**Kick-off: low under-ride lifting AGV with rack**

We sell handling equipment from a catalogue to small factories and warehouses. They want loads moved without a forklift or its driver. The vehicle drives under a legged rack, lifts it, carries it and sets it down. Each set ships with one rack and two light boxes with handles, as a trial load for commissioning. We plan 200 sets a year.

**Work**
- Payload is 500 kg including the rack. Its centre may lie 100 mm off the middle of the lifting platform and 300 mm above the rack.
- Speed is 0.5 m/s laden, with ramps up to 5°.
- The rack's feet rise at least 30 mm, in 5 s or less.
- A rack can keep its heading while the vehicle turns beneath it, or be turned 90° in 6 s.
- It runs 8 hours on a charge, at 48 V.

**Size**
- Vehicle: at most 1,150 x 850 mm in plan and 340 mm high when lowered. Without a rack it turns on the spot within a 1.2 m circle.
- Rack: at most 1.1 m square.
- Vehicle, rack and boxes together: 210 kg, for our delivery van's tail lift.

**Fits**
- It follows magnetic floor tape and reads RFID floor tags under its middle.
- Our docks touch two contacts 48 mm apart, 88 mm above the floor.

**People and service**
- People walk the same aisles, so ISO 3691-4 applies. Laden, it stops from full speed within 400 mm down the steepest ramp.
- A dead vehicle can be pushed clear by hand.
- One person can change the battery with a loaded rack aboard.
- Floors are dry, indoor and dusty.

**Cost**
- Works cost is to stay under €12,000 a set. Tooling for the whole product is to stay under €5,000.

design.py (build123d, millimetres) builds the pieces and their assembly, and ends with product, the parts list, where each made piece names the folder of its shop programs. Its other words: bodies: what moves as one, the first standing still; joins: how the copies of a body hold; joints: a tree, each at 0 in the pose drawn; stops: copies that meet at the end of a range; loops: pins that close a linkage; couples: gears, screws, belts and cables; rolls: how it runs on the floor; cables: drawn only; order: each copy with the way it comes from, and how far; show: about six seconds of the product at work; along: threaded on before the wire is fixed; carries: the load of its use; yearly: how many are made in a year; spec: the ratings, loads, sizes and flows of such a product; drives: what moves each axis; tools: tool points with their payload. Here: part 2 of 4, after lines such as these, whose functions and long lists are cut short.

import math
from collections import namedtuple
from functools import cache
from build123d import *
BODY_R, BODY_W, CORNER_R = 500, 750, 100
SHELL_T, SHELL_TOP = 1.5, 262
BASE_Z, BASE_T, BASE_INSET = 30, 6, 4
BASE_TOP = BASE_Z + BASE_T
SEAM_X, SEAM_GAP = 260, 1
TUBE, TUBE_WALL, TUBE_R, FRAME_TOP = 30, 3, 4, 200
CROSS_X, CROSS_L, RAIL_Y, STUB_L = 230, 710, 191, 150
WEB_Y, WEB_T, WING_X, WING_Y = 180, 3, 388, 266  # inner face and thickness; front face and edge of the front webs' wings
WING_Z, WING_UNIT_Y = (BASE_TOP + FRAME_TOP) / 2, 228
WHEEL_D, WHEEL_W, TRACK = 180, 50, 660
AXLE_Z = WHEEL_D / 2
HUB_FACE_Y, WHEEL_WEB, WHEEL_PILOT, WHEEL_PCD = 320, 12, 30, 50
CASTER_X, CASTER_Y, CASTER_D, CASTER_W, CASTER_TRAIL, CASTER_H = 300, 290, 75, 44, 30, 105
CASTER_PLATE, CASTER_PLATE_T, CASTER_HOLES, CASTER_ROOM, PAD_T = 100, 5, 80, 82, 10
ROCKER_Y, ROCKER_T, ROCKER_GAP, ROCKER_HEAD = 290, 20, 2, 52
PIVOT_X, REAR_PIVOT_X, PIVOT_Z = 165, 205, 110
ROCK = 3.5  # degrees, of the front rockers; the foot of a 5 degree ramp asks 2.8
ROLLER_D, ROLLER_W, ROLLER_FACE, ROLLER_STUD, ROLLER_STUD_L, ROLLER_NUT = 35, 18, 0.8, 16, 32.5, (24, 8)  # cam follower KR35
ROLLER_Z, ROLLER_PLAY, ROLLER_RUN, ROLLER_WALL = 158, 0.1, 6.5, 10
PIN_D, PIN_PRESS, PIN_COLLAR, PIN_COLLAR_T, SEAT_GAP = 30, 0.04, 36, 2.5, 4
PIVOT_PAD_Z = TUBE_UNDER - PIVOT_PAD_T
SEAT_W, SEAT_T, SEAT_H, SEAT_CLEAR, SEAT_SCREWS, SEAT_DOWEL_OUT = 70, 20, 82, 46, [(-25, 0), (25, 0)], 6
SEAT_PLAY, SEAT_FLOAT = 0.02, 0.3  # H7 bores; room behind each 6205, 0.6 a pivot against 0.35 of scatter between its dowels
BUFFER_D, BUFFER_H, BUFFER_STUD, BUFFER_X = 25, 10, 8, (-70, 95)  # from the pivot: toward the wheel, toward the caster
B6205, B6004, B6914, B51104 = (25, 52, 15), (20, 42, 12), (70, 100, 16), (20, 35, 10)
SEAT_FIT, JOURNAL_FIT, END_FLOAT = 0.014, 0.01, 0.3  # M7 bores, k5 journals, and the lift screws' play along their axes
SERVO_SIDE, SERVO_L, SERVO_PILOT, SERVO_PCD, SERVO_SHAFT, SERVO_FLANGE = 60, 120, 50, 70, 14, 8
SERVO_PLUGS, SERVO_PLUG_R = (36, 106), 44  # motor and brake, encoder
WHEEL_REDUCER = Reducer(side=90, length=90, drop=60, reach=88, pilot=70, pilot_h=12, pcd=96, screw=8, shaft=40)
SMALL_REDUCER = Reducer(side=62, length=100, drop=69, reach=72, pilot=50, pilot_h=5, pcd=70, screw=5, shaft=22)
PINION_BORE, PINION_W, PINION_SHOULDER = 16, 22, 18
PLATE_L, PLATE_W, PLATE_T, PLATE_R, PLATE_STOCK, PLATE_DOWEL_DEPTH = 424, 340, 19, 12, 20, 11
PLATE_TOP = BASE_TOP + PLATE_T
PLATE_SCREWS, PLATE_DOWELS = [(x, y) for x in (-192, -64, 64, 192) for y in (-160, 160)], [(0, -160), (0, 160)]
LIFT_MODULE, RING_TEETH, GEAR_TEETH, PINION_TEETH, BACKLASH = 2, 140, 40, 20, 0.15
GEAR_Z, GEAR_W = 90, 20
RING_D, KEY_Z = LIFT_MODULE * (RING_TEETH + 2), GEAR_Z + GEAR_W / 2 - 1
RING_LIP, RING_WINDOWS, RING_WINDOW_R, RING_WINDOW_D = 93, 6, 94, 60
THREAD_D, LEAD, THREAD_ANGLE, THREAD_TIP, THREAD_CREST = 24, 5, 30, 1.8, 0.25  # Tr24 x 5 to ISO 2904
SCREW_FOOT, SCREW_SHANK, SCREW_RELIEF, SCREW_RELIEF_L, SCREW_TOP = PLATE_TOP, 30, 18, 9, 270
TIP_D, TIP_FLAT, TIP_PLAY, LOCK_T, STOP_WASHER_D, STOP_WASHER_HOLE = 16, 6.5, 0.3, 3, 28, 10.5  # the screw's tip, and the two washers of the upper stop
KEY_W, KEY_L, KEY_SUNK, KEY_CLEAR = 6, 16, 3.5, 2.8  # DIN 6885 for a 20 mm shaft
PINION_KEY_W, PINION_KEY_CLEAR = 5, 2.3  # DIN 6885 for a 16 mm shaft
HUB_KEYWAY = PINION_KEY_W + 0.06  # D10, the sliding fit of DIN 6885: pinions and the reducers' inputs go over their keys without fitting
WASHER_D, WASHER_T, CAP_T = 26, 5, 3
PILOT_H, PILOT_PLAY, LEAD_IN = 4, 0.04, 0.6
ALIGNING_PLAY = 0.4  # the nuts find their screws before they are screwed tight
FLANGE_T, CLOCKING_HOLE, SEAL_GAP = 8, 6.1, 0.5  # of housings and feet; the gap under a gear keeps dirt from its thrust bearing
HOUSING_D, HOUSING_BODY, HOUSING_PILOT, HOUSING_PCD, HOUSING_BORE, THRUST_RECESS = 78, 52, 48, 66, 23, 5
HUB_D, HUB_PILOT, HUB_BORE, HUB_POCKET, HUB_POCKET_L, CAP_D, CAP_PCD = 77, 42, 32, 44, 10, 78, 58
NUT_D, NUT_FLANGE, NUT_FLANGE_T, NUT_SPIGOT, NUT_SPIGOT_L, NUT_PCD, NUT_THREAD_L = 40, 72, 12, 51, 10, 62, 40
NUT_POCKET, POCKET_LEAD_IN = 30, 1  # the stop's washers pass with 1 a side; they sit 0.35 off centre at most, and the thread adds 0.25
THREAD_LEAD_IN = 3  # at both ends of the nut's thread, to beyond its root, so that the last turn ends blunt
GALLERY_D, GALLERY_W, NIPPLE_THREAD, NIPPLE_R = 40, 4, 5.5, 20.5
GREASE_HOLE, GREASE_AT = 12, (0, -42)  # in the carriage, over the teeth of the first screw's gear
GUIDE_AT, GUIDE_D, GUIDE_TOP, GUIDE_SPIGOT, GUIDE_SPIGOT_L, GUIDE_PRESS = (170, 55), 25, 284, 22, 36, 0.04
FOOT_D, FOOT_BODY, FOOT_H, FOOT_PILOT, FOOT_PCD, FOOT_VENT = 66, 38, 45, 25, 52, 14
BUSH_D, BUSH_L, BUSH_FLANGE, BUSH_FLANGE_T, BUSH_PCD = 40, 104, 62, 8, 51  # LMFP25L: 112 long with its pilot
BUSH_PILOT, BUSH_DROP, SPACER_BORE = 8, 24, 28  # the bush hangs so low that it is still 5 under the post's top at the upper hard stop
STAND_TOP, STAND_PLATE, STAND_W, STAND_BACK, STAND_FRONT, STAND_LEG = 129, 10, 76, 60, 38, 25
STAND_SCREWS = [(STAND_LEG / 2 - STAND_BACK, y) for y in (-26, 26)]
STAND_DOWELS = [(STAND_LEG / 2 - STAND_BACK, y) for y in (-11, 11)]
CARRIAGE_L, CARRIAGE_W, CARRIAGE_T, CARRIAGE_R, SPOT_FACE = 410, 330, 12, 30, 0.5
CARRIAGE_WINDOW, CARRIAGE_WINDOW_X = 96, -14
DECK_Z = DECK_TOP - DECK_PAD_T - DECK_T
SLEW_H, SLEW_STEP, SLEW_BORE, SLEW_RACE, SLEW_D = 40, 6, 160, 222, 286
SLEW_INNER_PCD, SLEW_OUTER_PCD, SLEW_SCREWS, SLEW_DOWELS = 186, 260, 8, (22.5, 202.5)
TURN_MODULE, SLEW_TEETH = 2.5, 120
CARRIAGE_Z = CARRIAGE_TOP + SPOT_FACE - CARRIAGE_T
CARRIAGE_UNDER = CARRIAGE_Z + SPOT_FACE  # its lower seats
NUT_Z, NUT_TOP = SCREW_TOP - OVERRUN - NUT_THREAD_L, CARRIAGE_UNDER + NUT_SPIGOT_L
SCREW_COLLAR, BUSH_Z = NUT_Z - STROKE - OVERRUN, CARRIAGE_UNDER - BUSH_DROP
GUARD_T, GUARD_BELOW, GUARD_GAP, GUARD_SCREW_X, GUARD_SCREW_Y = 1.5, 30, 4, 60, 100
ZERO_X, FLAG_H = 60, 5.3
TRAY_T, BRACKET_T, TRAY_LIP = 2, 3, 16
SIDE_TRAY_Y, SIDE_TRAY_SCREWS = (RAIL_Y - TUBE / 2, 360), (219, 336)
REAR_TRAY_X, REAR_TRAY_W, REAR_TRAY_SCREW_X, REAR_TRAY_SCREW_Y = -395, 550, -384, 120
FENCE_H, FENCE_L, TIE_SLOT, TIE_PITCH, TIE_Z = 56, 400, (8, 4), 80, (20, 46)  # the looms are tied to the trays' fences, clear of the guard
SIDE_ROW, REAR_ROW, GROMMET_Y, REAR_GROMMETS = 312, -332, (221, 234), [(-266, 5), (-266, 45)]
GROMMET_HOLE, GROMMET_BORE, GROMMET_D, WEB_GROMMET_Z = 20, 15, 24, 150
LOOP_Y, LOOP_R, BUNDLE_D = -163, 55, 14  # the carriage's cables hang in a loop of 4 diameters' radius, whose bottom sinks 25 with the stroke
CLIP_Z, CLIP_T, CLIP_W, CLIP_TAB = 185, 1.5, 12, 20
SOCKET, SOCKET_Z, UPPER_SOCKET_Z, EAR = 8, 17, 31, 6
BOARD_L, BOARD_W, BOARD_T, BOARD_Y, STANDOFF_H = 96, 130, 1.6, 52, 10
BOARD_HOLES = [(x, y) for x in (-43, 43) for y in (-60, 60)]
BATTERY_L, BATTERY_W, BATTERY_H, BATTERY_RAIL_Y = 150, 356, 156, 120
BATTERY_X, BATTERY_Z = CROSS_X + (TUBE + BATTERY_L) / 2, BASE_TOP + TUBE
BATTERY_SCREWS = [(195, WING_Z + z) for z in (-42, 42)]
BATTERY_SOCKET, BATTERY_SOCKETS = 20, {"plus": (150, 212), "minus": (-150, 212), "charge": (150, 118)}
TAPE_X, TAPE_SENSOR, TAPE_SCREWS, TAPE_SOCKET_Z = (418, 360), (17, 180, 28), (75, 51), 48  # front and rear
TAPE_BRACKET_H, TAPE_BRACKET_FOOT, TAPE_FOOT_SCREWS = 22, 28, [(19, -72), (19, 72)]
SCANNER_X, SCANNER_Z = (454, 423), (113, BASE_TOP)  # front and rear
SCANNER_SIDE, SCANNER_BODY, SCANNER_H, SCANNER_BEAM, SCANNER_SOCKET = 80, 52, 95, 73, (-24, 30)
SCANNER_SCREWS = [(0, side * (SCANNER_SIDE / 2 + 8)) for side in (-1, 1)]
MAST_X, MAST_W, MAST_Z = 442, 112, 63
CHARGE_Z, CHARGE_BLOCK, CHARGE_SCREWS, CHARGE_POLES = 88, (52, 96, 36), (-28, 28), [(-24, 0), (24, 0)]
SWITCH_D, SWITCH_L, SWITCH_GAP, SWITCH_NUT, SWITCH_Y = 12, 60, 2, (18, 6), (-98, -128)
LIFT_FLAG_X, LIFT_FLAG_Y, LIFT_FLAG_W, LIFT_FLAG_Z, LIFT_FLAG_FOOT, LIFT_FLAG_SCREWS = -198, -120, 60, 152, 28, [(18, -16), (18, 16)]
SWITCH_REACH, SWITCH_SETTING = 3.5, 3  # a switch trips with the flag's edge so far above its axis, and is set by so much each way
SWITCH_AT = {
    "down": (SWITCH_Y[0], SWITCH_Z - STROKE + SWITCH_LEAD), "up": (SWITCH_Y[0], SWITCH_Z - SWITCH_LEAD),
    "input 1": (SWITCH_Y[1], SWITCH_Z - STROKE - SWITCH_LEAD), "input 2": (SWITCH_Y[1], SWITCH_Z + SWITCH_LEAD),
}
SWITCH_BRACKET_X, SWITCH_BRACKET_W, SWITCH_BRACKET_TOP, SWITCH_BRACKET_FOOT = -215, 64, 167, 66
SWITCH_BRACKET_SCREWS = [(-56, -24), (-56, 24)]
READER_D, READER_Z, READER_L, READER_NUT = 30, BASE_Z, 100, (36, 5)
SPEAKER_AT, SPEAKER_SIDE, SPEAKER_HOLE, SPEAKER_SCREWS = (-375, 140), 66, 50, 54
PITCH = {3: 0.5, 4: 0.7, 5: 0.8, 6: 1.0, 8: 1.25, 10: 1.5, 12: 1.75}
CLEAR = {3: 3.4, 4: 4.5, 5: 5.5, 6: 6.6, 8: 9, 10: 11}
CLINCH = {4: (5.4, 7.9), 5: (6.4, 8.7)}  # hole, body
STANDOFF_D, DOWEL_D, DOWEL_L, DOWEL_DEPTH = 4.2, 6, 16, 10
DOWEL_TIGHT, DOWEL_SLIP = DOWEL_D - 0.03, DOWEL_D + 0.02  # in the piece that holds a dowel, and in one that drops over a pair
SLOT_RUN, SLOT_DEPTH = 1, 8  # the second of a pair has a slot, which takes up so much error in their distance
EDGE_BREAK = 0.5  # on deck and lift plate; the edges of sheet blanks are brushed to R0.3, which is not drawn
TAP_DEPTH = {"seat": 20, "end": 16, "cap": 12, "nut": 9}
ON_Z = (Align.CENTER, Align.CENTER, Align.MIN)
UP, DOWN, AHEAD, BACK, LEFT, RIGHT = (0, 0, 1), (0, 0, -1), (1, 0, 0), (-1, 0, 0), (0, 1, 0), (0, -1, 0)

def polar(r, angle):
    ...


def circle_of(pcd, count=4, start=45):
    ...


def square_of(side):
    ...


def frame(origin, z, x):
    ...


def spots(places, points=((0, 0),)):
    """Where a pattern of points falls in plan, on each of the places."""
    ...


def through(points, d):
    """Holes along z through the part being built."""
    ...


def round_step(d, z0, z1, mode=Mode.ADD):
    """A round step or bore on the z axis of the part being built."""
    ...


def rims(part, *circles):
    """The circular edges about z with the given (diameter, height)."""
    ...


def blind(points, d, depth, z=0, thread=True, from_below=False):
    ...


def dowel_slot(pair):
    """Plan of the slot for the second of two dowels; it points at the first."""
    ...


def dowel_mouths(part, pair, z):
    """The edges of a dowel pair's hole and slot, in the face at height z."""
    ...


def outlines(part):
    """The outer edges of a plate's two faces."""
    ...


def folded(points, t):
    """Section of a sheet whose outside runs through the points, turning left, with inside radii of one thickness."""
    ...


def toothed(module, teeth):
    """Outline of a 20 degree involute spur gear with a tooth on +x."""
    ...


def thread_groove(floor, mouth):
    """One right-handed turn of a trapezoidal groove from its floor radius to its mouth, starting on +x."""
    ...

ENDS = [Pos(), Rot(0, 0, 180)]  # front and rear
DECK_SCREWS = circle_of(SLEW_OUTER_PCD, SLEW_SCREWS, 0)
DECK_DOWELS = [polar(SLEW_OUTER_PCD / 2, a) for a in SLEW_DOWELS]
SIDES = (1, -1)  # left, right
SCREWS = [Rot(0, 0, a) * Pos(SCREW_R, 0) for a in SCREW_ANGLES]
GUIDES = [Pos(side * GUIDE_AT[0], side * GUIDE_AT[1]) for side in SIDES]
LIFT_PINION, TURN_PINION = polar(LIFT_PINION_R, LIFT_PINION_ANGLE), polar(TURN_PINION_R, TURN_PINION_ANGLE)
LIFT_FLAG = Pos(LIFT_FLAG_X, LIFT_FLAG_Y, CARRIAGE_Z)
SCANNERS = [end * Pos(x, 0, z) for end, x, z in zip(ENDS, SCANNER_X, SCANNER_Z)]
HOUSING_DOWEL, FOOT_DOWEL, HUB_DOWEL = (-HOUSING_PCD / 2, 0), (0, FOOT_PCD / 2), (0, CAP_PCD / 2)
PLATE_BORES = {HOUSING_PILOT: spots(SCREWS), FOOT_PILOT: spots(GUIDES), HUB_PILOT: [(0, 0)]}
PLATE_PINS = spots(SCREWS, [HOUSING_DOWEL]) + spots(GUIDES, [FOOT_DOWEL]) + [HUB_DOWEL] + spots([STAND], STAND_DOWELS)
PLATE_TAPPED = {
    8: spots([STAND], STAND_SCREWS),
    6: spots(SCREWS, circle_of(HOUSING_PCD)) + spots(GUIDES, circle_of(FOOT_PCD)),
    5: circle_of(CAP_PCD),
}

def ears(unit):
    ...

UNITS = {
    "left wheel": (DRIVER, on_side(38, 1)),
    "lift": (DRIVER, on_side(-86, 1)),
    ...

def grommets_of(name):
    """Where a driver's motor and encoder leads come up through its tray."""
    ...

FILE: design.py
# ======================================================================== Running gear
# Both rockers are drawn with x forward and y up from the drive wheel's axis. Their backs meet the buffers at the ends of the swing.
PAD_LEVEL, PIVOT_LEVEL, ROLLER_LEVEL = (z - AXLE_Z for z in (CASTER_H + PAD_T, PIVOT_Z, ROLLER_Z))
ROCKER_BELLY, ROCKER_NOSE = PIVOT_LEVEL - 32, CASTER_X + 35
ROCKER_BORES = {WHEEL_REDUCER.pilot: (0, 0), PIN_D: (PIVOT_X, PIVOT_LEVEL)}
REAR_ROCKER_BORES = {ROLLER_STUD: (0, ROLLER_LEVEL), PIN_D: (-REAR_PIVOT_X, PIVOT_LEVEL)}
ROCKER_BOLTS = circle_of(WHEEL_REDUCER.pcd)
ROLLER_SLOT = (ROLLER_D + ROLLER_PLAY + 2 * ROLLER_RUN, ROLLER_D + ROLLER_PLAY)


def rocker_end(pivot):
    """Outline from under the pivot, round the caster's nose, and along the back, which has a land under each buffer."""
    swing = math.tan(math.radians(ROCK)) * PIVOT_X / pivot
    inner, outer = (round(PIVOT_PAD_Z - BUFFER_H - AXLE_Z - (abs(x) + BUFFER_D / 2) * swing, 1) for x in BUFFER_X)
    return [(pivot + 21, ROCKER_BELLY), (242, PAD_LEVEL), (ROCKER_NOSE, PAD_LEVEL), (ROCKER_NOSE, PAD_LEVEL + 14),
        (pivot + BUFFER_X[1] + 20, outer), (pivot + 65, outer), (pivot + 45, inner), (pivot + BUFFER_X[0] - 20, inner)]


def rocker_bores(part, bores):
    for d, point in bores.items():
        through([point], d)
    chamfer(rims(part, *[(d, z) for d in bores for z in (0, ROCKER_T)]), LEAD_IN)


def make_rocker():
    """Carries a drive wheel and a front caster, whose pad is welded under the nose.."""
    head, lug = ROCKER_HEAD, ROLLER_LEVEL + ROLLER_D / 2 + ROLLER_WALL
    with BuildPart() as rocker:
        with BuildSketch() as outline:
            Polygon((-head, -38), (-38, -head), (44, -head), (95, ROCKER_BELLY), *rocker_end(PIVOT_X), (32, lug), (-32, lug),
                (-head, 40), align=None)
            fillet(outline.vertices().filter_by(lambda v: v.X < ROCKER_NOSE), 6)
            with Locations((0, ROLLER_LEVEL)):
                SlotOverall(*ROLLER_SLOT, mode=Mode.SUBTRACT)
        extrude(amount=ROCKER_T)
        rocker_bores(rocker, ROCKER_BORES)
        through(ROCKER_BOLTS, CLEAR[WHEEL_REDUCER.screw])
    return rocker.part


def make_rear_rocker():
    """Carries a rear caster, and reaches over the wheel's reducer to press on the front rocker.."""
    eye = ROLLER_STUD
    low, high = ROLLER_LEVEL - eye, ROLLER_LEVEL + eye
    with BuildPart() as rocker:
        with BuildSketch() as outline:
            Polygon((0, low), (0, high), (-60, high), *[(-x, y) for x, y in reversed(rocker_end(REAR_PIVOT_X))], (-170, ROCKER_BELLY),
                (-55, low), align=None)
            fillet(outline.vertices().filter_by(lambda v: -ROCKER_NOSE < v.X < 0), 6)
            with Locations((0, ROLLER_LEVEL)):
                Circle(eye)
        extrude(amount=ROCKER_T)
        rocker_bores(rocker, REAR_ROCKER_BORES)
    return rocker.part


def make_link_roller():
    """Its face lies on z = 0, its stud points down."""
    # Stud, needles and ring are drawn as one
    with BuildPart() as roller:
        round_step(ROLLER_D, ROLLER_FACE, ROLLER_FACE + ROLLER_W)
        chamfer(roller.edges().filter_by(GeomType.CIRCLE), LEAD_IN)
        round_step(ROLLER_D - 8, 0, 2 * ROLLER_FACE + ROLLER_W)
        round_step(ROLLER_STUD, -ROLLER_STUD_L, 0)
        with BuildSketch(Plane.XY.offset(2 * ROLLER_FACE + ROLLER_W)):
            RegularPolygon(4, 6, major_radius=False)
        extrude(amount=-6, mode=Mode.SUBTRACT)
    return roller.part


def make_caster_pad():
    with BuildPart() as pad:
        with BuildSketch():
            RectangleRounded(CASTER_PLATE + 4, CASTER_PLATE + 4, 12)
        extrude(amount=PAD_T)
        through(square_of(CASTER_HOLES), 8)
    return pad.part


def make_pivot_pin():
    """Pressed into the plate up to its collar."""
    shoulder, journal = ROCKER_T / 2 + SEAT_GAP, B6205[0] + JOURNAL_FIT
    end = shoulder + B6205[2]
    with BuildPart() as pin:
        round_step(journal, -end, end)
        round_step(PIN_D + PIN_PRESS, -shoulder, shoulder)
        round_step(PIN_COLLAR, ROCKER_T / 2, ROCKER_T / 2 + PIN_COLLAR_T)
        chamfer(rims(pin, (journal, -end), (journal, end), (PIN_D + PIN_PRESS, -shoulder)), LEAD_IN)
    return pin.part


def make_bearing_seat():
    """Its foot is on z = 0."""
    with BuildPart() as seat:
        Box(SEAT_W, SEAT_T, SEAT_H, align=ON_Z)
        with Locations(Plane.XZ.offset(SEAT_T / 2).location * Pos(0, PIVOT_PAD_Z - PIVOT_Z)):
            CounterSinkHole((B6205[1] + SEAT_PLAY) / 2, B6205[1] / 2 + LEAD_IN, B6205[2] + SEAT_FLOAT, counter_sink_angle=90)
            Hole(SEAT_CLEAR / 2)
        blind(SEAT_SCREWS, 10, TAP_DEPTH["seat"], from_below=True)
        blind([(0, 0)], DOWEL_D, DOWEL_DEPTH, thread=False, from_below=True)
    return seat.part


def make_buffer():
    """Polyurethane buffer on an M6 stud."""
    with BuildPart() as buffer:
        round_step(BUFFER_D, 0, BUFFER_H)
        round_step(6, -BUFFER_STUD, 0)
    return buffer.part


def make_wheel_core():
    """Iron core; z = 0 is the face that lies on the reducer's flange."""
    inner = TRACK / 2 - WHEEL_W / 2 - HUB_FACE_Y
    with BuildPart() as core:
        round_step(WHEEL_D - 30, inner, inner + WHEEL_W)
        round_step(WHEEL_D - 44, inner, 0, Mode.SUBTRACT)
        round_step(WHEEL_D - 44, WHEEL_WEB, WHEEL_W, Mode.SUBTRACT)
        through([(0, 0)], WHEEL_PILOT)
        chamfer(rims(core, (WHEEL_PILOT, 0)), LEAD_IN)
        through(circle_of(WHEEL_PCD, 6, 0), CLEAR[8])
    return core.part


def make_wheel_tyre():
    inner = TRACK / 2 - WHEEL_W / 2 - HUB_FACE_Y
    with BuildPart() as tyre:
        round_step(WHEEL_D, inner, inner + WHEEL_W)
        fillet(tyre.edges().filter_by(GeomType.CIRCLE), 4)
        through([(0, 0)], WHEEL_D - 30)
    return tyre.part


CASTER_AXLE = (-CASTER_TRAIL, 0, CASTER_D / 2 - CASTER_H)


def make_caster_plate():
    """Top plate and upper race, hanging from z = 0."""
    with BuildPart() as plate:
        with BuildSketch():
            RectangleRounded(CASTER_PLATE, CASTER_PLATE, 10)
        extrude(amount=-CASTER_PLATE_T)
        round_step(74, -15, 0)
        round_step(60.1, -11.05, -6.95, Mode.SUBTRACT)
        round_step(50.1, -15, -7, Mode.SUBTRACT)
        through(square_of(CASTER_HOLES), CLEAR[8])
    return plate.part


def make_caster_fork():
    x, _, z = CASTER_AXLE
    with BuildPart() as fork:
        round_step(60, -11, -7)
        round_step(50, -16, -7)
        round_step(76, -24, -15.5)
        with BuildSketch(Plane.XZ):
            Polygon((-26, -23), (x - 13, z), (x + 11, z - 7), (26, -23), align=None)
            with Locations((x, z)):
                Circle(13)
        extrude(amount=CASTER_W / 2 + 5, both=True)
        with Locations((0, 0, -24 - CASTER_H / 2)):
            Box(2 * CASTER_H, CASTER_W + 0.2, CASTER_H, mode=Mode.SUBTRACT)
        with Locations(Pos(CASTER_AXLE) * Rot(90, 0, 0)):
            Cylinder(6, CASTER_W + 20)
    return fork.part


def make_caster_hub():
    with BuildPart() as hub:
        Cylinder(CASTER_D / 2 - 15, CASTER_W)
        through([(0, 0)], 12.1)
    return hub.part


def make_caster_tyre():
    with BuildPart() as tyre:
        Cylinder(CASTER_D / 2, CASTER_W - 2)
        fillet(tyre.edges().filter_by(GeomType.CIRCLE), 5)
        through([(0, 0)], CASTER_D - 30)
    return tyre.part


# ======================================================================== Servos and reducers
@cache
def make_servo_stator():
    """Flange on z = 0; behind it the winding, the brake and the encoder's cap. Both sockets face +x."""
    with BuildPart() as servo:
        with BuildSketch():
            RectangleRounded(SERVO_SIDE, SERVO_SIDE, 4)
        extrude(amount=-SERVO_L)
        with BuildSketch(Plane.XY.offset(-SERVO_FLANGE)):
            with Locations(*circle_of(SERVO_PCD + 8)):
                Circle(10)
        extrude(amount=-SERVO_L, mode=Mode.SUBTRACT)
        with BuildSketch(Plane.XY.offset(-66), Plane.XY.offset(-95)):
            Rectangle(2 * SERVO_SIDE, 2 * SERVO_SIDE)
            Rectangle(SERVO_SIDE - 2, SERVO_SIDE - 2, mode=Mode.SUBTRACT)
        extrude(amount=-1, mode=Mode.SUBTRACT)
        round_step(SERVO_PILOT - PILOT_PLAY, 0, 3)
        round_step(SERVO_SHAFT + 0.1, -110, 3, Mode.SUBTRACT)
        round_step(31, -60.05, -13.95, Mode.SUBTRACT)
        through(circle_of(SERVO_PCD), CLEAR[5])
        with Locations(*[(SERVO_SIDE / 2, 0, -z) for z in SERVO_PLUGS]):
            Box(SERVO_PLUG_R - SERVO_SIDE / 2, 16, 14, align=(Align.MIN, Align.CENTER, Align.CENTER))
    return servo.part


@cache
def make_servo_rotor():
    with BuildPart() as rotor:
        round_step(SERVO_SHAFT, -108, 30)
        round_step(30, -60, -14)
        chamfer(rims(rotor, (SERVO_SHAFT, 30)), LEAD_IN)
        with BuildSketch(Plane.YZ.offset(SERVO_SHAFT / 2 - 3)):
            with Locations((0, 18)):
                SlotOverall(20, PINION_KEY_W - 0.04, rotation=90)
        extrude(amount=PINION_KEY_W)
    return rotor.part


def motor_face(r):
    """The servo's place on a right-angle reducer whose output is +z."""
    return frame((-r.reach, 0, -r.drop), AHEAD, UP)


@cache
def reducer_case(r):
    """Output flange on z = 0, case below; the servo comes from -x."""
    with BuildPart() as case:
        with BuildSketch():
            RectangleRounded(r.side, r.side, 4)
        extrude(amount=-r.length)
        chamfer(case.edges().group_by(Axis.Z)[0], 1)
        with BuildSketch(motor_face(r)):
            RectangleRounded(SERVO_SIDE, SERVO_SIDE, 4)
        extrude(amount=r.reach - r.side / 2)
        round_step(r.pilot - PILOT_PLAY, 0, r.pilot_h)
        chamfer(rims(case, (r.pilot - PILOT_PLAY, r.pilot_h)), LEAD_IN)
        round_step(r.shaft + 0.1, -r.drop - 16, r.pilot_h, Mode.SUBTRACT)
        round_step(r.shaft + 12, -20.05, -9.95, Mode.SUBTRACT)
        blind(circle_of(r.pcd), r.screw, 2 * r.screw + 3)
        with Locations(motor_face(r)):
            round_step(SERVO_PILOT, 0, 4, Mode.SUBTRACT)
            round_step(24.1, 0, r.reach, Mode.SUBTRACT)
            round_step(33, 7.95, 20.05, Mode.SUBTRACT)
            blind(circle_of(SERVO_PCD), 5, 11, from_below=True)
    return case.part


@cache
def reducer_input(r):
    """Keyed hub and bevel pinion shaft, on the servo's axis."""
    with BuildPart() as hub:
        round_step(24, 5, r.reach - r.shaft / 2 - 1)
        round_step(32, 8, 20)
        round_step(SERVO_SHAFT, 0, 31, Mode.SUBTRACT)
        Box(SERVO_SHAFT / 2 + PINION_KEY_CLEAR, HUB_KEYWAY, 31, align=(Align.MIN, Align.CENTER, Align.MIN), mode=Mode.SUBTRACT)
    return hub.part


def make_wheel_reducer_output():
    r, face = WHEEL_REDUCER, HUB_FACE_Y - ROCKER_Y + ROCKER_T / 2
    with BuildPart() as output:
        round_step(r.shaft, -r.drop - 15, face)
        round_step(r.shaft + 11, -20, -10)
        round_step(r.pilot - 4, r.pilot_h + 1, face)
        round_step(WHEEL_PILOT - PILOT_PLAY, face, face + 8)
        chamfer(output.edges().group_by(Axis.Z)[-1], LEAD_IN)
        blind(circle_of(WHEEL_PCD, 6, 0), 8, 16, face)
    return output.part


@cache
def small_reducer_output():
    """Keyed shaft, tapped M6 in its end."""
    r, end = SMALL_REDUCER, PINION_SHOULDER + PINION_W - 0.3
    with BuildPart() as output:
        round_step(r.shaft, -r.drop - 15, PINION_SHOULDER)
        round_step(r.shaft + 11, -20, -10)
        round_step(PINION_BORE - 0.02, PINION_SHOULDER, end)
        chamfer(output.edges().group_by(Axis.Z)[-1], LEAD_IN)
        with BuildSketch(Plane.YZ.offset(PINION_BORE / 2 - 3)):
            with Locations((0, PINION_SHOULDER + PINION_W / 2)):
                SlotOverall(KEY_L, PINION_KEY_W - 0.04, rotation=90)
        extrude(amount=PINION_KEY_W)
        blind([(0, 0)], 6, TAP_DEPTH["end"], end)
    return output.part


# ======================================================================== Lift and turntable
def lift_plate_blank():
    with BuildPart() as blank:
        with BuildSketch():
            RectangleRounded(PLATE_L, PLATE_W, PLATE_R)
        extrude(amount=PLATE_T)
        for d, points in PLATE_BORES.items():
            through(points, d)
    return blank.part


def make_lift_plate():
    """The whole lift is built up on this plate and lowered into the frame. Its top and all its seats are cut in one set-up."""
    with BuildPart() as plate:
        add(lift_plate_blank())
        chamfer(outlines(plate), EDGE_BREAK)
        for d, points in (*PLATE_TAPPED.items(), (CLEAR[6], PLATE_SCREWS)):
            through(points, d)
        blind(PLATE_DOWELS[:1], DOWEL_SLIP, PLATE_DOWEL_DEPTH, thread=False, from_below=True)
        extrude(dowel_slot(PLATE_DOWELS), PLATE_DOWEL_DEPTH, mode=Mode.SUBTRACT)
        chamfer(rims(plate, *[(d, z) for d in PLATE_BORES for z in (0, PLATE_T)]) + dowel_mouths(plate, PLATE_DOWELS, 0), LEAD_IN)
        blind(PLATE_PINS, DOWEL_TIGHT, DOWEL_DEPTH + 1, PLATE_T, thread=False)
    return plate.part


def gear_blank(module, teeth, width, bore):
    with BuildPart() as blank:
        round_step(module * (teeth + 2), 0, width)
        through([(0, 0)], bore)
        chamfer(rims(blank, (bore, 0), (bore, width)), LEAD_IN)
    return blank.part


def keyed_gear(module, teeth, width, bore, key_w, key_clear):
    with BuildPart() as gear:
        extrude(toothed(module, teeth), width, dir=UP)
        through([(0, 0)], bore)
        chamfer(rims(gear, (bore, 0), (bore, width)), LEAD_IN)
        Box(bore / 2 + key_clear, key_w, width, align=(Align.MIN, Align.CENTER, Align.MIN), mode=Mode.SUBTRACT)
    return gear.part


SCREW_GEAR = (LIFT_MODULE, GEAR_TEETH, GEAR_W, B6004[0], KEY_W, KEY_CLEAR)
LIFT_PINION_GEAR = (LIFT_MODULE, PINION_TEETH, PINION_W, PINION_BORE, HUB_KEYWAY, PINION_KEY_CLEAR)
TURN_PINION_GEAR = (TURN_MODULE, PINION_TEETH, PINION_W, PINION_BORE, HUB_KEYWAY, PINION_KEY_CLEAR)


def make_screw_gear():
    return keyed_gear(*SCREW_GEAR)


def make_lift_pinion():
    return keyed_gear(*LIFT_PINION_GEAR)


def make_turn_pinion():
    return keyed_gear(*TURN_PINION_GEAR)


RING_HOLES = circle_of(2 * RING_WINDOW_R, RING_WINDOWS, 180 / RING_WINDOWS)


def ring_gear_blank():
    """The 6914 goes in from below, up to the lip."""
    with BuildPart() as blank:
        round_step(RING_D, 0, GEAR_W)
        through([(0, 0)], RING_LIP)
        round_step(B6914[1] - SEAT_FIT, 0, B6914[2], Mode.SUBTRACT)
        chamfer(rims(blank, (B6914[1] - SEAT_FIT, 0)), LEAD_IN)
        through(RING_HOLES, RING_WINDOW_D)
    return blank.part


def make_ring_gear():
    """Times the four screws."""
    with BuildPart() as gear:
        add(ring_gear_blank())
        extrude(toothed(LIFT_MODULE, RING_TEETH), GEAR_W, dir=UP, mode=Mode.INTERSECT)
    return gear.part


HUB_TOP = GEAR_Z + B6914[2] - 0.2


def make_gear_hub():
    """Stands on z = 0; hollow for the RFID head. The cap's screws go right through it."""
    seat, top = GEAR_Z - PLATE_TOP, HUB_TOP - PLATE_TOP
    with BuildPart() as hub:
        round_step(HUB_PILOT - PILOT_PLAY, -PILOT_H, 0)
        round_step(HUB_D, 0, seat)
        round_step(B6914[0] + JOURNAL_FIT, seat, top)
        through([(0, 0)], HUB_BORE)
        round_step(HUB_POCKET, top - HUB_POCKET_L, top, Mode.SUBTRACT)
        chamfer(rims(hub, (HUB_PILOT - PILOT_PLAY, -PILOT_H), (B6914[0] + JOURNAL_FIT, top)), LEAD_IN)
        through(circle_of(CAP_PCD), CLEAR[5])
        blind([HUB_DOWEL], CLOCKING_HOLE, DOWEL_DEPTH, thread=False, from_below=True)
    return hub.part


def make_hub_cap():
    with BuildPart() as cap:
        round_step(CAP_D, 0, CAP_T)
        through([(0, 0)], READER_D + 0.5)
        through(circle_of(CAP_PCD), CLEAR[5])
    return cap.part


THRUST_Z = GEAR_Z - B51104[2]


def make_screw_housing():
    """Stands on z = 0: a 6004 from below, the 51104 from above, inside a collar that ends just under the gear."""
    thrust, top, radial = (z - PLATE_TOP for z in (THRUST_Z, GEAR_Z - SEAL_GAP, SCREW_FOOT + END_FLOAT + B6004[2]))
    collar = B51104[1] + 2 * SEAL_GAP
    with BuildPart() as housing:
        round_step(HOUSING_PILOT - PILOT_PLAY, -PILOT_H, 0)
        round_step(HOUSING_D, 0, FLANGE_T)
        round_step(HOUSING_BODY, 0, top)
        through([(0, 0)], HOUSING_BORE)
        round_step(B6004[1] - SEAT_FIT, -PILOT_H, radial, Mode.SUBTRACT)
        round_step(B6004[1] - 6, radial, radial + 1, Mode.SUBTRACT)
        round_step(B51104[1] + PILOT_PLAY, thrust, top, Mode.SUBTRACT)
        round_step(collar, thrust + THRUST_RECESS, top, Mode.SUBTRACT)
        chamfer(rims(housing, (HOUSING_PILOT - PILOT_PLAY, -PILOT_H), (B6004[1] - SEAT_FIT, -PILOT_H), (collar, top), (HOUSING_BODY, top)),
            LEAD_IN)
        through(circle_of(HOUSING_PCD), CLEAR[6])
        through([HOUSING_DOWEL], CLOCKING_HOLE)
    return housing.part


def lift_screw_blank():
    """As turned, at its height above the floor."""
    shoulder, thread = GEAR_Z + GEAR_W, SCREW_COLLAR + SCREW_RELIEF_L
    with BuildPart() as blank:
        round_step(B6004[0] + JOURNAL_FIT, SCREW_FOOT, shoulder)
        round_step(SCREW_SHANK, shoulder, SCREW_COLLAR)
        round_step(SCREW_RELIEF, SCREW_COLLAR, thread)
        round_step(THREAD_D, thread, SCREW_TOP)
        round_step(TIP_D, SCREW_TOP, SCREW_TOP + LOCK_T)
        chamfer(rims(blank, (B6004[0] + JOURNAL_FIT, SCREW_FOOT)), LEAD_IN)
        chamfer(rims(blank, (THREAD_D, SCREW_TOP)), 2)
    return blank.part


def make_lift_screw():
    root = THREAD_D / 2 - LEAD / 2 - THREAD_CREST
    groove = thread_groove(root, THREAD_D / 2 + 0.5)
    first = SCREW_TOP - LEAD * math.ceil((SCREW_TOP - SCREW_COLLAR - SCREW_RELIEF_L + LEAD / 2) / LEAD)
    with BuildPart() as screw:
        add(lift_screw_blank())
        for z in range(first, SCREW_TOP + LEAD, LEAD):
            add(Pos(0, 0, z) * groove, clean=False, mode=Mode.SUBTRACT)
        with BuildSketch(Plane.YZ.offset(B6004[0] / 2 - KEY_SUNK)):
            with Locations((0, KEY_Z)):
                SlotOverall(KEY_L, KEY_W, rotation=90)
        extrude(amount=KEY_W, clean=False, mode=Mode.SUBTRACT)
        blind([(0, 0)], 6, TAP_DEPTH["end"], SCREW_FOOT, from_below=True)
        with Locations((TIP_FLAT, 0, SCREW_TOP)):
            Box(TIP_D, TIP_D, LOCK_T, align=(Align.MIN, Align.CENTER, Align.MIN), mode=Mode.SUBTRACT)
        blind([(0, 0)], 10, TAP_DEPTH["seat"], SCREW_TOP + LOCK_T)
    return screw.part

GALLERY_Z, NIPPLE_AT = CARRIAGE_UNDER - (NUT_FLANGE_T + GALLERY_W) / 2, polar(NIPPLE_R, 60)
NUT_SCREWS = circle_of(NUT_PCD, 3, 0)  # their heads lie outside the slewing ring
DUCT_L = round(NUT_TOP - GALLERY_Z) - 1


def lift_nut_blank():
    """As turned, at its height above the floor. The pocket's floor meets the screw's lock washer at the upper stop."""
    with BuildPart() as blank:
        round_step(NUT_D, NUT_Z, CARRIAGE_UNDER)
        round_step(NUT_FLANGE, CARRIAGE_UNDER - NUT_FLANGE_T, CARRIAGE_UNDER)
        round_step(NUT_SPIGOT, CARRIAGE_UNDER, NUT_TOP)
        through([(0, 0)], THREAD_D - LEAD)
        round_step(NUT_POCKET, NUT_Z + NUT_THREAD_L, NUT_TOP, Mode.SUBTRACT)
        chamfer(rims(blank, (NUT_SPIGOT, NUT_TOP), (NUT_D, NUT_Z)), LEAD_IN)
        chamfer(rims(blank, (NUT_POCKET, NUT_TOP)), POCKET_LEAD_IN)
        chamfer(rims(blank, *[(THREAD_D - LEAD, z) for z in (NUT_Z, NUT_Z + NUT_THREAD_L)]), THREAD_LEAD_IN)
    return blank.part


def make_lift_nut():
    """Screwed by its flange under the carriage. Grease runs from the nipple down a duct into a gallery, and fills the pocket round the screw."""
    groove = thread_groove(THREAD_D / 2 + THREAD_CREST, (THREAD_D - LEAD) / 2 - 0.5)
    first = SCREW_TOP - LEAD * math.ceil((SCREW_TOP - NUT_Z + LEAD) / LEAD)
    with BuildPart() as nut:
        add(lift_nut_blank())
        round_step(GALLERY_D, GALLERY_Z, GALLERY_Z + GALLERY_W, Mode.SUBTRACT)
        through(NUT_SCREWS, 5)
        blind([NIPPLE_AT], 6, TAP_DEPTH["nut"], NUT_TOP)
        blind([NIPPLE_AT], 6 - PITCH[6], DUCT_L, NUT_TOP, thread=False)
        for z in range(first, NUT_Z + NUT_THREAD_L, LEAD):
            add(Pos(0, 0, z + LEAD / 2) * groove, clean=False, mode=Mode.SUBTRACT)
    return nut.part


def make_grease_nipple():
    """DIN 71412 A, its hexagon on z = 0."""
    with BuildPart() as nipple:
        round_step(6, -NIPPLE_THREAD, 0)
        with BuildSketch():
            RegularPolygon(3.5, 6, major_radius=False)
        extrude(amount=4)
        round_step(4.5, 4, 7)
        round_step(6.5, 7, 10.5)
        chamfer(nipple.edges().group_by(Axis.Z)[-1], 1.5)
    return nipple.part


def make_lock_washer():
    """Keyed to the screw's tip, so that the nut's drag at the upper stop can't undo the stop's screw."""
    with BuildPart() as washer:
        round_step(STOP_WASHER_D, 0, LOCK_T)
        with BuildSketch():
            Circle((TIP_D + TIP_PLAY) / 2)
            with Locations((TIP_FLAT + TIP_PLAY / 2, 0)):
                Rectangle(TIP_D, TIP_D, align=(Align.MIN, Align.CENTER), mode=Mode.SUBTRACT)
        extrude(amount=LOCK_T, mode=Mode.SUBTRACT)
    return washer.part


def make_stop_washer():
    with BuildPart() as washer:
        round_step(STOP_WASHER_D, 0, WASHER_T)
        through([(0, 0)], STOP_WASHER_HOLE)
    return washer.part


def make_end_washer():
    with BuildPart() as washer:
        round_step(WASHER_D, 0, WASHER_T)
        through([(0, 0)], CLEAR[6])
    return washer.part


def make_key():
    with BuildPart() as key:
        with BuildSketch():
            SlotOverall(KEY_L - 0.04, KEY_W - 0.02)
        extrude(amount=KEY_W)
    return key.part


def make_guide_foot():
    bore, floor = GUIDE_SPIGOT, FOOT_H - GUIDE_SPIGOT_L - 2
    with BuildPart() as foot:
        round_step(FOOT_PILOT - PILOT_PLAY, -PILOT_H, 0)
        round_step(FOOT_D, 0, FLANGE_T)
        round_step(FOOT_BODY, 0, FOOT_H)
        round_step(bore, floor, FOOT_H, Mode.SUBTRACT)
        through([(0, 0)], FOOT_VENT)
        chamfer(rims(foot, (FOOT_PILOT - PILOT_PLAY, -PILOT_H), (bore, FOOT_H), (FOOT_BODY, FOOT_H)), LEAD_IN)
        through(circle_of(FOOT_PCD), CLEAR[6])
        through([FOOT_DOWEL], CLOCKING_HOLE)
    return foot.part


def make_guide_post():
    """Its spigot is pressed into the foot, up to the shoulder on z = 0."""
    top, spigot = GUIDE_TOP - PLATE_TOP - FOOT_H, GUIDE_SPIGOT + GUIDE_PRESS
    with BuildPart() as post:
        round_step(spigot, -GUIDE_SPIGOT_L, 0)
        round_step(GUIDE_D, 0, top)
        chamfer(rims(post, (spigot, -GUIDE_SPIGOT_L), (GUIDE_D, top)), 1)
    return post.part


def make_linear_bush():
    """Hangs from z = 0 by its flange, with a pilot above."""
    with BuildPart() as bush:
        round_step(BUSH_D - PILOT_PLAY, -BUSH_L, BUSH_PILOT)
        round_step(BUSH_FLANGE, -BUSH_FLANGE_T, 0)
        through([(0, 0)], GUIDE_D + 0.05)
        chamfer(rims(bush, (BUSH_D - PILOT_PLAY, BUSH_PILOT), (GUIDE_D + 0.05, -BUSH_L)), LEAD_IN)
        through(circle_of(BUSH_PCD), CLEAR[5])
    return bush.part


def make_bush_spacer():
    """Stands on a bush's flange at z = 0, over its pilot, and has the same pilot for the carriage."""
    top = BUSH_DROP + BUSH_PILOT
    with BuildPart() as spacer:
        round_step(BUSH_FLANGE, 0, BUSH_DROP)
        round_step(BUSH_D - PILOT_PLAY, BUSH_DROP, top)
        through([(0, 0)], SPACER_BORE)
        round_step(BUSH_D, 0, BUSH_PILOT + 1, Mode.SUBTRACT)
        chamfer(rims(spacer, (BUSH_D, 0), (BUSH_FLANGE, 0), (BUSH_D - PILOT_PLAY, top)), LEAD_IN)
        through(circle_of(BUSH_PCD), CLEAR[5])
    return spacer.part


STAND_H = STAND_TOP - PLATE_TOP


def make_motor_stand():
    """Holds the lift's reducer over the ring gear; origin under the pinion's axis."""
    r = SMALL_REDUCER
    with BuildPart() as stand:
        with Locations((-STAND_BACK, 0, 0)):
            Box(STAND_LEG, STAND_W, STAND_H, align=(Align.MIN, Align.CENTER, Align.MIN))
        with Locations((-STAND_BACK, 0, STAND_H)):
            Box(STAND_BACK + STAND_FRONT, STAND_W, STAND_PLATE, align=(Align.MIN, Align.CENTER, Align.MAX))
        through([(0, 0)], r.pilot)
        chamfer(rims(stand, (r.pilot, STAND_H)), LEAD_IN)
        through(circle_of(r.pcd), CLEAR[r.screw])
        through(STAND_SCREWS, CLEAR[8])
        blind(STAND_DOWELS[:1], DOWEL_SLIP, DOWEL_DEPTH, thread=False, from_below=True)
        extrude(dowel_slot(STAND_DOWELS), SLOT_DEPTH, mode=Mode.SUBTRACT)
        chamfer(dowel_mouths(stand, STAND_DOWELS, 0), LEAD_IN)
    return stand.part


SLEW_FIXINGS = circle_of(SLEW_INNER_PCD, SLEW_SCREWS, 0)
SLEW_PINS = [polar(SLEW_INNER_PCD / 2, a) for a in SLEW_DOWELS]
CARRIAGE_BORES = {NUT_SPIGOT + ALIGNING_PLAY: spots(SCREWS), BUSH_D: spots(GUIDES), SMALL_REDUCER.pilot: [TURN_PINION]}
LOWER_SEATS = {NUT_FLANGE + 2: spots(SCREWS), BUSH_FLANGE + 2: spots(GUIDES)}
UPPER_SEATS = {SLEW_RACE + 4: [(0, 0)]}
CARRIAGE_HOLES = {
    CLEAR[5]: spots([Pos(*TURN_PINION)], circle_of(SMALL_REDUCER.pcd)) + spots(SCREWS, NUT_SCREWS),
    SWITCH_D + 0.5: [(ZERO_X, 0)],
    GREASE_HOLE: spots(SCREWS[:1], [GREASE_AT]),
}
CARRIAGE_TAPPED = {8: SLEW_FIXINGS, 5: spots(GUIDES, circle_of(BUSH_PCD)) + spots([LIFT_FLAG], LIFT_FLAG_SCREWS)}
GUARD_FIXINGS = [  # on the carriage's edge, z outward
    *[frame((CARRIAGE_L / 2, side * GUARD_SCREW_Y, CARRIAGE_T / 2), AHEAD, UP) for side in SIDES],
    *[frame((GUARD_SCREW_X, side * CARRIAGE_W / 2, CARRIAGE_T / 2), (0, side, 0), UP) for side in SIDES],
]


def carriage_blank():
    with BuildPart() as blank:
        with BuildSketch():
            RectangleRounded(CARRIAGE_L, CARRIAGE_W, CARRIAGE_R)
            with Locations((CARRIAGE_WINDOW_X, 0)):
                Circle(CARRIAGE_WINDOW / 2, mode=Mode.SUBTRACT)
        extrude(amount=CARRIAGE_T)
        for d, points in (*CARRIAGE_BORES.items(), *CARRIAGE_HOLES.items(), *CARRIAGE_TAPPED.items(), (DOWEL_SLIP, SLEW_PINS[:1])):
            through(points, d)
    return blank.part


def make_carriage():
    """Spot-faced for the nuts and the bushes' spacers below, and for the slewing ring above."""
    ring_seat = CARRIAGE_T - SPOT_FACE
    with BuildPart() as carriage:
        add(carriage_blank())
        for seats, z in ((LOWER_SEATS, 0), (UPPER_SEATS, ring_seat)):
            for d, points in seats.items():
                with Locations(*points):
                    round_step(d, z, z + SPOT_FACE, Mode.SUBTRACT)
        chamfer(rims(carriage, *[(d, z) for d in CARRIAGE_BORES for z in (0, SPOT_FACE)]), LEAD_IN)
        extrude(Pos(0, 0, ring_seat) * dowel_slot(SLEW_PINS), -SLOT_DEPTH, mode=Mode.SUBTRACT)
        chamfer(dowel_mouths(carriage, SLEW_PINS, ring_seat), LEAD_IN)
        with Locations(*[end * fixing for end in ENDS for fixing in GUARD_FIXINGS]):
            blind([(0, 0)], 4, TAP_DEPTH["cap"])
    return carriage.part


def make_turntable_guard():
    """Half of the skirt that keeps fingers from the gears while the deck is up."""
    with BuildPart() as guard:
        with BuildSketch(Plane.XY.offset(-GUARD_BELOW)):
            RectangleRounded(CARRIAGE_L + 2 * GUARD_T, CARRIAGE_W + 2 * GUARD_T, CARRIAGE_R + GUARD_T)
            RectangleRounded(CARRIAGE_L, CARRIAGE_W, CARRIAGE_R, mode=Mode.SUBTRACT)
        extrude(amount=GUARD_BELOW + DECK_Z - CARRIAGE_Z - GUARD_GAP)
        split(bisect_by=Plane.YZ.offset(SEAM_GAP / 2))
        with Locations(*GUARD_FIXINGS):
            Hole(CLEAR[4] / 2, 2 * GUARD_T)
    return guard.part


SLEW_GRIP = SLEW_H - SLEW_STEP - 9  # under the heads of the inner ring's screws


def make_slewing_inner_ring():
    """Each ring is ordered with two holes reamed for pressed dowels."""
    with BuildPart() as ring:
        round_step(SLEW_RACE - 0.1, 0, SLEW_H - SLEW_STEP)
        round_step(SLEW_RACE + 10, SLEW_H / 2 - 5, SLEW_H / 2 + 5)
        through([(0, 0)], SLEW_BORE)
        with Locations(*[(x, y, SLEW_H - SLEW_STEP) for x, y in SLEW_FIXINGS]):
            CounterBoreHole(CLEAR[8] / 2, 7, SLEW_H - SLEW_STEP - SLEW_GRIP)
        blind(SLEW_PINS, DOWEL_TIGHT, DOWEL_DEPTH, thread=False, from_below=True)
    return ring.part


def make_slewing_outer_ring():
    with BuildPart() as ring:
        extrude(Pos(0, 0, SLEW_STEP) * toothed(TURN_MODULE, SLEW_TEETH), PINION_W, dir=UP)
        round_step(SLEW_D, SLEW_STEP, SLEW_H)
        through([(0, 0)], SLEW_RACE)
        round_step(SLEW_RACE + 10.2, SLEW_H / 2 - 5.05, SLEW_H / 2 + 5.05, Mode.SUBTRACT)
        blind(DECK_SCREWS, 8, 20, SLEW_H)
        blind(DECK_DOWELS, DOWEL_TIGHT, DOWEL_DEPTH, SLEW_H, thread=False)
    return ring.part


# ======================================================================== Electrics
def cased(unit, fins=0):
    """A unit on a plate with two ears, with its keyed sockets along both long sides."""
    with BuildPart() as case:
        Box(unit.length, unit.width, unit.height, align=ON_Z)
        chamfer(case.edges().group_by(Axis.Z)[-1], 1.5)
        Box(unit.length + 4 * EAR - 2, 24, TRAY_T, align=ON_Z)
        through(ears(unit), CLEAR[4])
        for side, sockets, z in ((-1, unit.front, SOCKET_Z), (1, unit.back, SOCKET_Z), (-1, unit.upper, UPPER_SOCKET_Z)):
            for u in sockets.values():
                with Locations((u, side * (unit.width + SOCKET) / 2, z)):
                    Box(9, SOCKET, 11)
                    Box(2, SOCKET, 7, align=ON_Z)
        if fins:
            with Locations((0, 0, unit.height)), GridLocations(unit.length / (fins + 1), 0, fins, 1):
                Box(4, unit.width, 12, mode=Mode.SUBTRACT)
    return case.part


TRAY_UNITS = {"Left tray": ("left wheel", "lift", "contactor", "precharge"), "Right tray": ("right wheel", "turn", "terminals", "chopper"),
    "Rear tray": ("controller", "relay", "converter")}
TRAY_NUTS = {tray: [spot for name in names for spot in spots([UNITS[name][1]], ears(UNITS[name][0]))] for tray, names in TRAY_UNITS.items()}
TRAY_GROMMETS = {"Left tray": grommets_of("left wheel") + grommets_of("lift"), "Right tray": grommets_of("right wheel"), "Rear tray": REAR_GROMMETS}
LOOP_X = LIFT_FLAG_X + BRACKET_T + CLIP_T + BUNDLE_D / 2  # the loop's moving leg
LOOP_BUSH = (LOOP_X - 2 * LOOP_R, LOOP_Y)
TRAY_SCREWS = {tray: [(end * CROSS_X, side * y) for end in SIDES for y in SIDE_TRAY_SCREWS]
    for tray, side in (("Left tray", 1), ("Right tray", -1))}
TRAY_SCREWS["Rear tray"] = [(x, side * y) for x, y in ((-CROSS_X, REAR_TRAY_SCREW_Y), (REAR_TRAY_SCREW_X, RAIL_Y)) for side in SIDES]
BOARD = Pos(REAR_ROW, BOARD_Y, FRAME_TOP + STANDOFF_H)


def tray_holes(name):
    through(TRAY_NUTS[name], CLINCH[4][0])
    through(TRAY_GROMMETS[name], GROMMET_HOLE)
    through(TRAY_SCREWS[name], CLEAR[5])


def tie_slots(plane, length):
    """Slots for cable ties, in the fence that lies in the plane."""
    with BuildSketch() as slots:
        with Locations(*[(0, z) for z in TIE_Z]), GridLocations(TIE_PITCH, 0, int(length // TIE_PITCH), 1):
            SlotOverall(*TIE_SLOT)
    extrude(plane * slots.sketch, 2 * TRAY_T, both=True, mode=Mode.SUBTRACT)


def side_tray(name, side):
    """Lies on z = 0 over a drive wheel, with a lip turned down along its outer edge and a fence turned up along its inner."""
    near, far = SIDE_TRAY_Y
    middle = (near + far) / 2
    lip = [(side * (far + 2 * TRAY_T), -TRAY_LIP), (side * (far + 2 * TRAY_T), TRAY_T), (side * middle, TRAY_T)]
    fence = [(side * near, FENCE_H), (side * near, 0), (side * middle, 0)]
    with BuildPart() as tray:
        with BuildSketch(Plane.YZ):
            add([folded(path[::side], TRAY_T) for path in (lip, fence)])
        extrude(amount=CROSS_X + TUBE / 2, both=True)
        with Locations(*[(end * FENCE_L, side * near, 0) for end in SIDES]):
            Box(FENCE_L, 8 * TRAY_T, 4 * FENCE_H, mode=Mode.SUBTRACT)
        tie_slots(Plane.XZ.offset(-side * near), FENCE_L)
        tray_holes(name)
    return tray.part


def make_left_tray():
    return side_tray("Left tray", 1)


def make_right_tray():
    return side_tray("Right tray", -1)


def make_rear_tray():
    front, back, half = TUBE / 2 - CROSS_X, REAR_TRAY_X - 2 * TRAY_T, SIDE_TRAY_Y[0] - 2
    with BuildPart() as tray:
        for path in ([(REAR_ROW, TRAY_T), (back, TRAY_T), (back, -TRAY_LIP)], [(REAR_ROW, 0), (front, 0), (front, FENCE_H)]):
            extrude(Plane.XZ * folded(path, TRAY_T), REAR_TRAY_W / 2, both=True)
        with Locations(*[(front, side * (half + REAR_TRAY_W / 4), 0) for side in SIDES]):
            Box(2 * TUBE + 4, REAR_TRAY_W / 2, 4 * FENCE_H, mode=Mode.SUBTRACT)
        tie_slots(Plane.YZ.offset(front), 2 * half)
        tray_holes("Rear tray")
        through([LOOP_BUSH], GROMMET_HOLE)
        through(spots([BOARD], BOARD_HOLES), STANDOFF_D)
    return tray.part


def make_io_board():
    with BuildPart() as board:
        with BuildSketch():
            Rectangle(BOARD_L, BOARD_W)
        extrude(amount=BOARD_T)
        through(BOARD_HOLES, 3.2)
    return board.part


def grommet(sheet, bore=GROMMET_BORE, collar=2):
    """For a 20 mm hole in a sheet that lies on z = 0."""
    with BuildPart() as ring:
        round_step(GROMMET_D - 2, -2, 0)
        round_step(GROMMET_HOLE, 0, sheet)
        round_step(GROMMET_D, sheet, sheet + collar)
        through([(0, 0)], bore)
    return ring.part


def make_cable_clip():
    """Lined P-clip: its tab lies on z = 0 round the screw, its loop beside that along x."""
    outside = BUNDLE_D / 2 + CLIP_T
    with BuildPart() as clip:
        with BuildSketch(Plane.XZ):
            with Locations((-CLIP_W / 2, 0)):
                Rectangle(CLIP_TAB + CLIP_W / 2, 2 * CLIP_T, align=Align.MIN)
            with Locations((CLIP_TAB, outside)):
                Circle(outside)
                Circle(BUNDLE_D / 2, mode=Mode.SUBTRACT)
        extrude(amount=CLIP_W / 2, both=True)
        through([(0, 0)], CLEAR[5])
    return clip.part


def make_battery():
    """Drawer pack, where it stands: four ears, two handles and three plug sockets, all at its front."""
    front, (ear_y, _) = BATTERY_X + BATTERY_L / 2, BATTERY_SCREWS[0]
    with BuildPart() as battery:
        with Locations((BATTERY_X, 0, BATTERY_Z)):
            Box(BATTERY_L, BATTERY_W, BATTERY_H, align=ON_Z)
        chamfer(battery.edges().filter_by(Axis.Z).group_by(Axis.X)[0], 4)
        with BuildSketch(Plane.YZ.offset(WING_X)):
            with Locations((0, WING_Z)):
                Rectangle(2 * ear_y + 14, 2 * (WING_Z - BATTERY_Z))
            with Locations(*[(side * y, z) for side in SIDES for y, z in BATTERY_SCREWS]):
                Circle(CLEAR[5] / 2, mode=Mode.SUBTRACT)
            with Locations(*[(side * ear_y, WING_Z) for side in SIDES]):
                Rectangle(2 * ear_y - BATTERY_W, 60, mode=Mode.SUBTRACT)
        extrude(amount=BRACKET_T)
        with Locations(*[(front, side * 100, BATTERY_Z + BATTERY_H / 2) for side in SIDES]):
            Box(28, 10, 100, align=(Align.MIN, Align.CENTER, Align.CENTER))
            Box(21, 10, 84, align=(Align.MIN, Align.CENTER, Align.CENTER), mode=Mode.SUBTRACT)
        with Locations(*[(front, y, z) for y, z in BATTERY_SOCKETS.values()]):
            Box(BATTERY_SOCKET, BATTERY_SOCKET, BATTERY_SOCKET, align=(Align.MIN, Align.CENTER, Align.CENTER))
    return battery.part


def make_tape_sensor():
    """Magnetic guide sensor, its face on z = 0 and its socket at one end."""
    with BuildPart() as sensor:
        Box(*TAPE_SENSOR, align=ON_Z)
        with Locations(*[Pos(0, side * TAPE_SCREWS[0], TAPE_SCREWS[1] - BASE_Z) * Rot(0, 90, 0) for side in SIDES]):
            Hole(CLEAR[4] / 2)
        with Locations(frame((0, TAPE_SENSOR[1] / 2, TAPE_SOCKET_Z - BASE_Z), LEFT, AHEAD)):
            Cylinder(6, SOCKET, align=ON_Z)
    return sensor.part


def make_sensor_bracket():
    """Aluminium, to keep steel away from the tape sensor; its two feet straddle the rear scanner."""
    section = folded([(0, TAPE_BRACKET_H), (0, 0), (TAPE_BRACKET_FOOT, 0)], TRAY_T)
    with BuildPart() as bracket:
        extrude(Plane.XZ * section, TAPE_SENSOR[1] / 2, both=True)
        Box(4 * TAPE_BRACKET_FOOT, SCANNER_SIDE + 16, 8 * TRAY_T, mode=Mode.SUBTRACT)
        through(TAPE_FOOT_SCREWS, CLEAR[5])
        with Locations(*[Pos(0, side * TAPE_SCREWS[0], TAPE_SCREWS[1] - BASE_TOP) * Rot(0, 90, 0) for side in SIDES]):
            Hole(CLINCH[4][0] / 2, 2 * TRAY_T)
    return bracket.part


MAST_SCREWS = spots(SCANNERS[:1], SCANNER_SCREWS)


def make_scanner_mast():
    """A channel welded behind the hatch: the scanner stands on it, the charging contacts lie inside it."""
    section = folded([(BODY_R, SCANNER_Z[0]), (MAST_X - BRACKET_T, SCANNER_Z[0]), (MAST_X - BRACKET_T, MAST_Z), (BODY_R, MAST_Z)], BRACKET_T)
    with BuildPart() as mast:
        extrude(Plane.XZ * section, MAST_W / 2, both=True)
        round_step(2 * BODY_R, 0, SHELL_TOP, Mode.INTERSECT)
        with Locations(*[(x, y, SCANNER_Z[0]) for x, y in MAST_SCREWS]):
            Hole(CLINCH[4][0] / 2, 2 * BRACKET_T)
        with Locations(*[Pos(MAST_X, y, CHARGE_Z) * Rot(0, 90, 0) for y in CHARGE_SCREWS]):
            Hole(CLEAR[4] / 2, 2 * BRACKET_T)
    return mast.part


def make_scanner():
    """Looks along +x; an ear on each side, and the socket behind the left one."""
    x, z = SCANNER_SOCKET
    with BuildPart() as scanner:
        Box(SCANNER_SIDE, SCANNER_SIDE, SCANNER_BODY, align=ON_Z)
        fillet(scanner.edges().filter_by(Axis.Z), 8)
        with Locations((0, 0, SCANNER_BODY)):
            Cone(32, 38, SCANNER_H - SCANNER_BODY, align=ON_Z)
        with Locations((x, SCANNER_SIDE / 2, z)):
            Box(12, 2 * SOCKET, 12)
        Box(20, SCANNER_SIDE + 28, BRACKET_T, align=ON_Z)
        through(SCANNER_SCREWS, CLEAR[4])
    return scanner.part


def make_charging_block():
    """Insulating block, its back on z = 0; x runs across the vehicle."""
    deep, wide, high = CHARGE_BLOCK
    with BuildPart() as block:
        Box(wide, high, deep, align=ON_Z)
        blind([(y, 0) for y in CHARGE_SCREWS], 4, 9, from_below=True)
        blind(CHARGE_POLES, 8, 8, deep, thread=False)
    return block.part


def make_charging_plate():
    with BuildPart() as plate:
        Box(34, CHARGE_BLOCK[2] - 6, 3, align=ON_Z)
        round_step(8, -7, 0)
    return plate.part


def make_switch_bracket():
    """Each lift switch is set to its trip height in an upright slot, and locked by its two nuts."""
    section = folded([(-SWITCH_BRACKET_FOOT, 0), (0, 0), (0, SWITCH_BRACKET_TOP - BASE_TOP)], BRACKET_T)
    with BuildPart() as bracket:
        extrude(Plane.XZ * section, SWITCH_BRACKET_W / 2, both=True)
        through(SWITCH_BRACKET_SCREWS, CLEAR[5])
        with BuildSketch(Plane.YZ):
            with Locations(*[(y - sum(SWITCH_Y) / 2, z - BASE_TOP) for y, z in SWITCH_AT.values()]):
                SlotCenterToCenter(2 * SWITCH_SETTING, SWITCH_D + 0.5, rotation=90)
        extrude(amount=-BRACKET_T, mode=Mode.SUBTRACT)
    return bracket.part


CLIP_SCREW = (BRACKET_T, LOOP_Y + CLIP_TAB - LIFT_FLAG_Y, CLIP_Z - CARRIAGE_Z)


def make_lift_flag():
    """Hangs from the carriage at z = 0. Its lower edge works the four lift switches, and it holds the moving end of the cable loop."""
    section = folded([(LIFT_FLAG_FOOT, 0), (0, 0), (0, LIFT_FLAG_Z - CARRIAGE_Z)], BRACKET_T)
    with BuildPart() as flag:
        extrude(Plane.XZ * section, LIFT_FLAG_W / 2, both=True)
        through(LIFT_FLAG_SCREWS, CLEAR[5])
        with Locations(frame(CLIP_SCREW, AHEAD, LEFT)):
            Hole(5 / 2, 2 * BRACKET_T)
    return flag.part


def barrel_sensor(d, length):
    """Threaded barrel, its sensing face on z = 0 and its socket at the far end."""
    with BuildPart() as sensor:
        round_step(d, 6 - length, 0)
        round_step(9, -length, 0)
        chamfer(rims(sensor, (d, 0)), LEAD_IN)
    return sensor.part


def make_speaker():
    """Sounds down through the base plate."""
    with BuildPart() as speaker:
        with BuildSketch():
            RectangleRounded(SPEAKER_SIDE, SPEAKER_SIDE, 6)
        extrude(amount=3)
        round_step(56, 3, 32)
        Cone(SPEAKER_HOLE / 2, 8, 14, align=ON_Z, mode=Mode.SUBTRACT)
        through(square_of(SPEAKER_SCREWS), CLEAR[4])
    return speaker.part


# ======================================================================== Standard parts
def headed(d, length, head_d, head_h, crown, socket):
    with BuildPart() as screw:
        round_step(d, -length, 0)
        chamfer(screw.edges().group_by(Axis.Z)[0], min(0.6, 0.12 * d))
        round_step(head_d, 0, head_h)
        chamfer(screw.edges().group_by(Axis.Z)[-1], *crown)
        with BuildSketch(Plane.XY.offset(head_h)):
            RegularPolygon(socket / 2, 6, major_radius=False)
        extrude(amount=-0.55 * head_h, mode=Mode.SUBTRACT)
    return screw.part


@cache
def cap_screw(d, length):
    """ISO 4762."""
    head, socket = {4: (7, 3), 5: (8.5, 4), 6: (10, 5), 8: (13, 6), 10: (16, 8)}[d]
    return headed(d, length, head, d, (0.1 * d,), socket)


@cache
def button_screw(d, length):
    """ISO 7380."""
    head, socket = {3: (5.7, 2), 4: (7.6, 2.5), 5: (9.5, 3), 6: (10.5, 4), 8: (14, 5), 10: (17.5, 6)}[d]
    return headed(d, length, head, 0.55 * d, (0.36 * d,), socket)
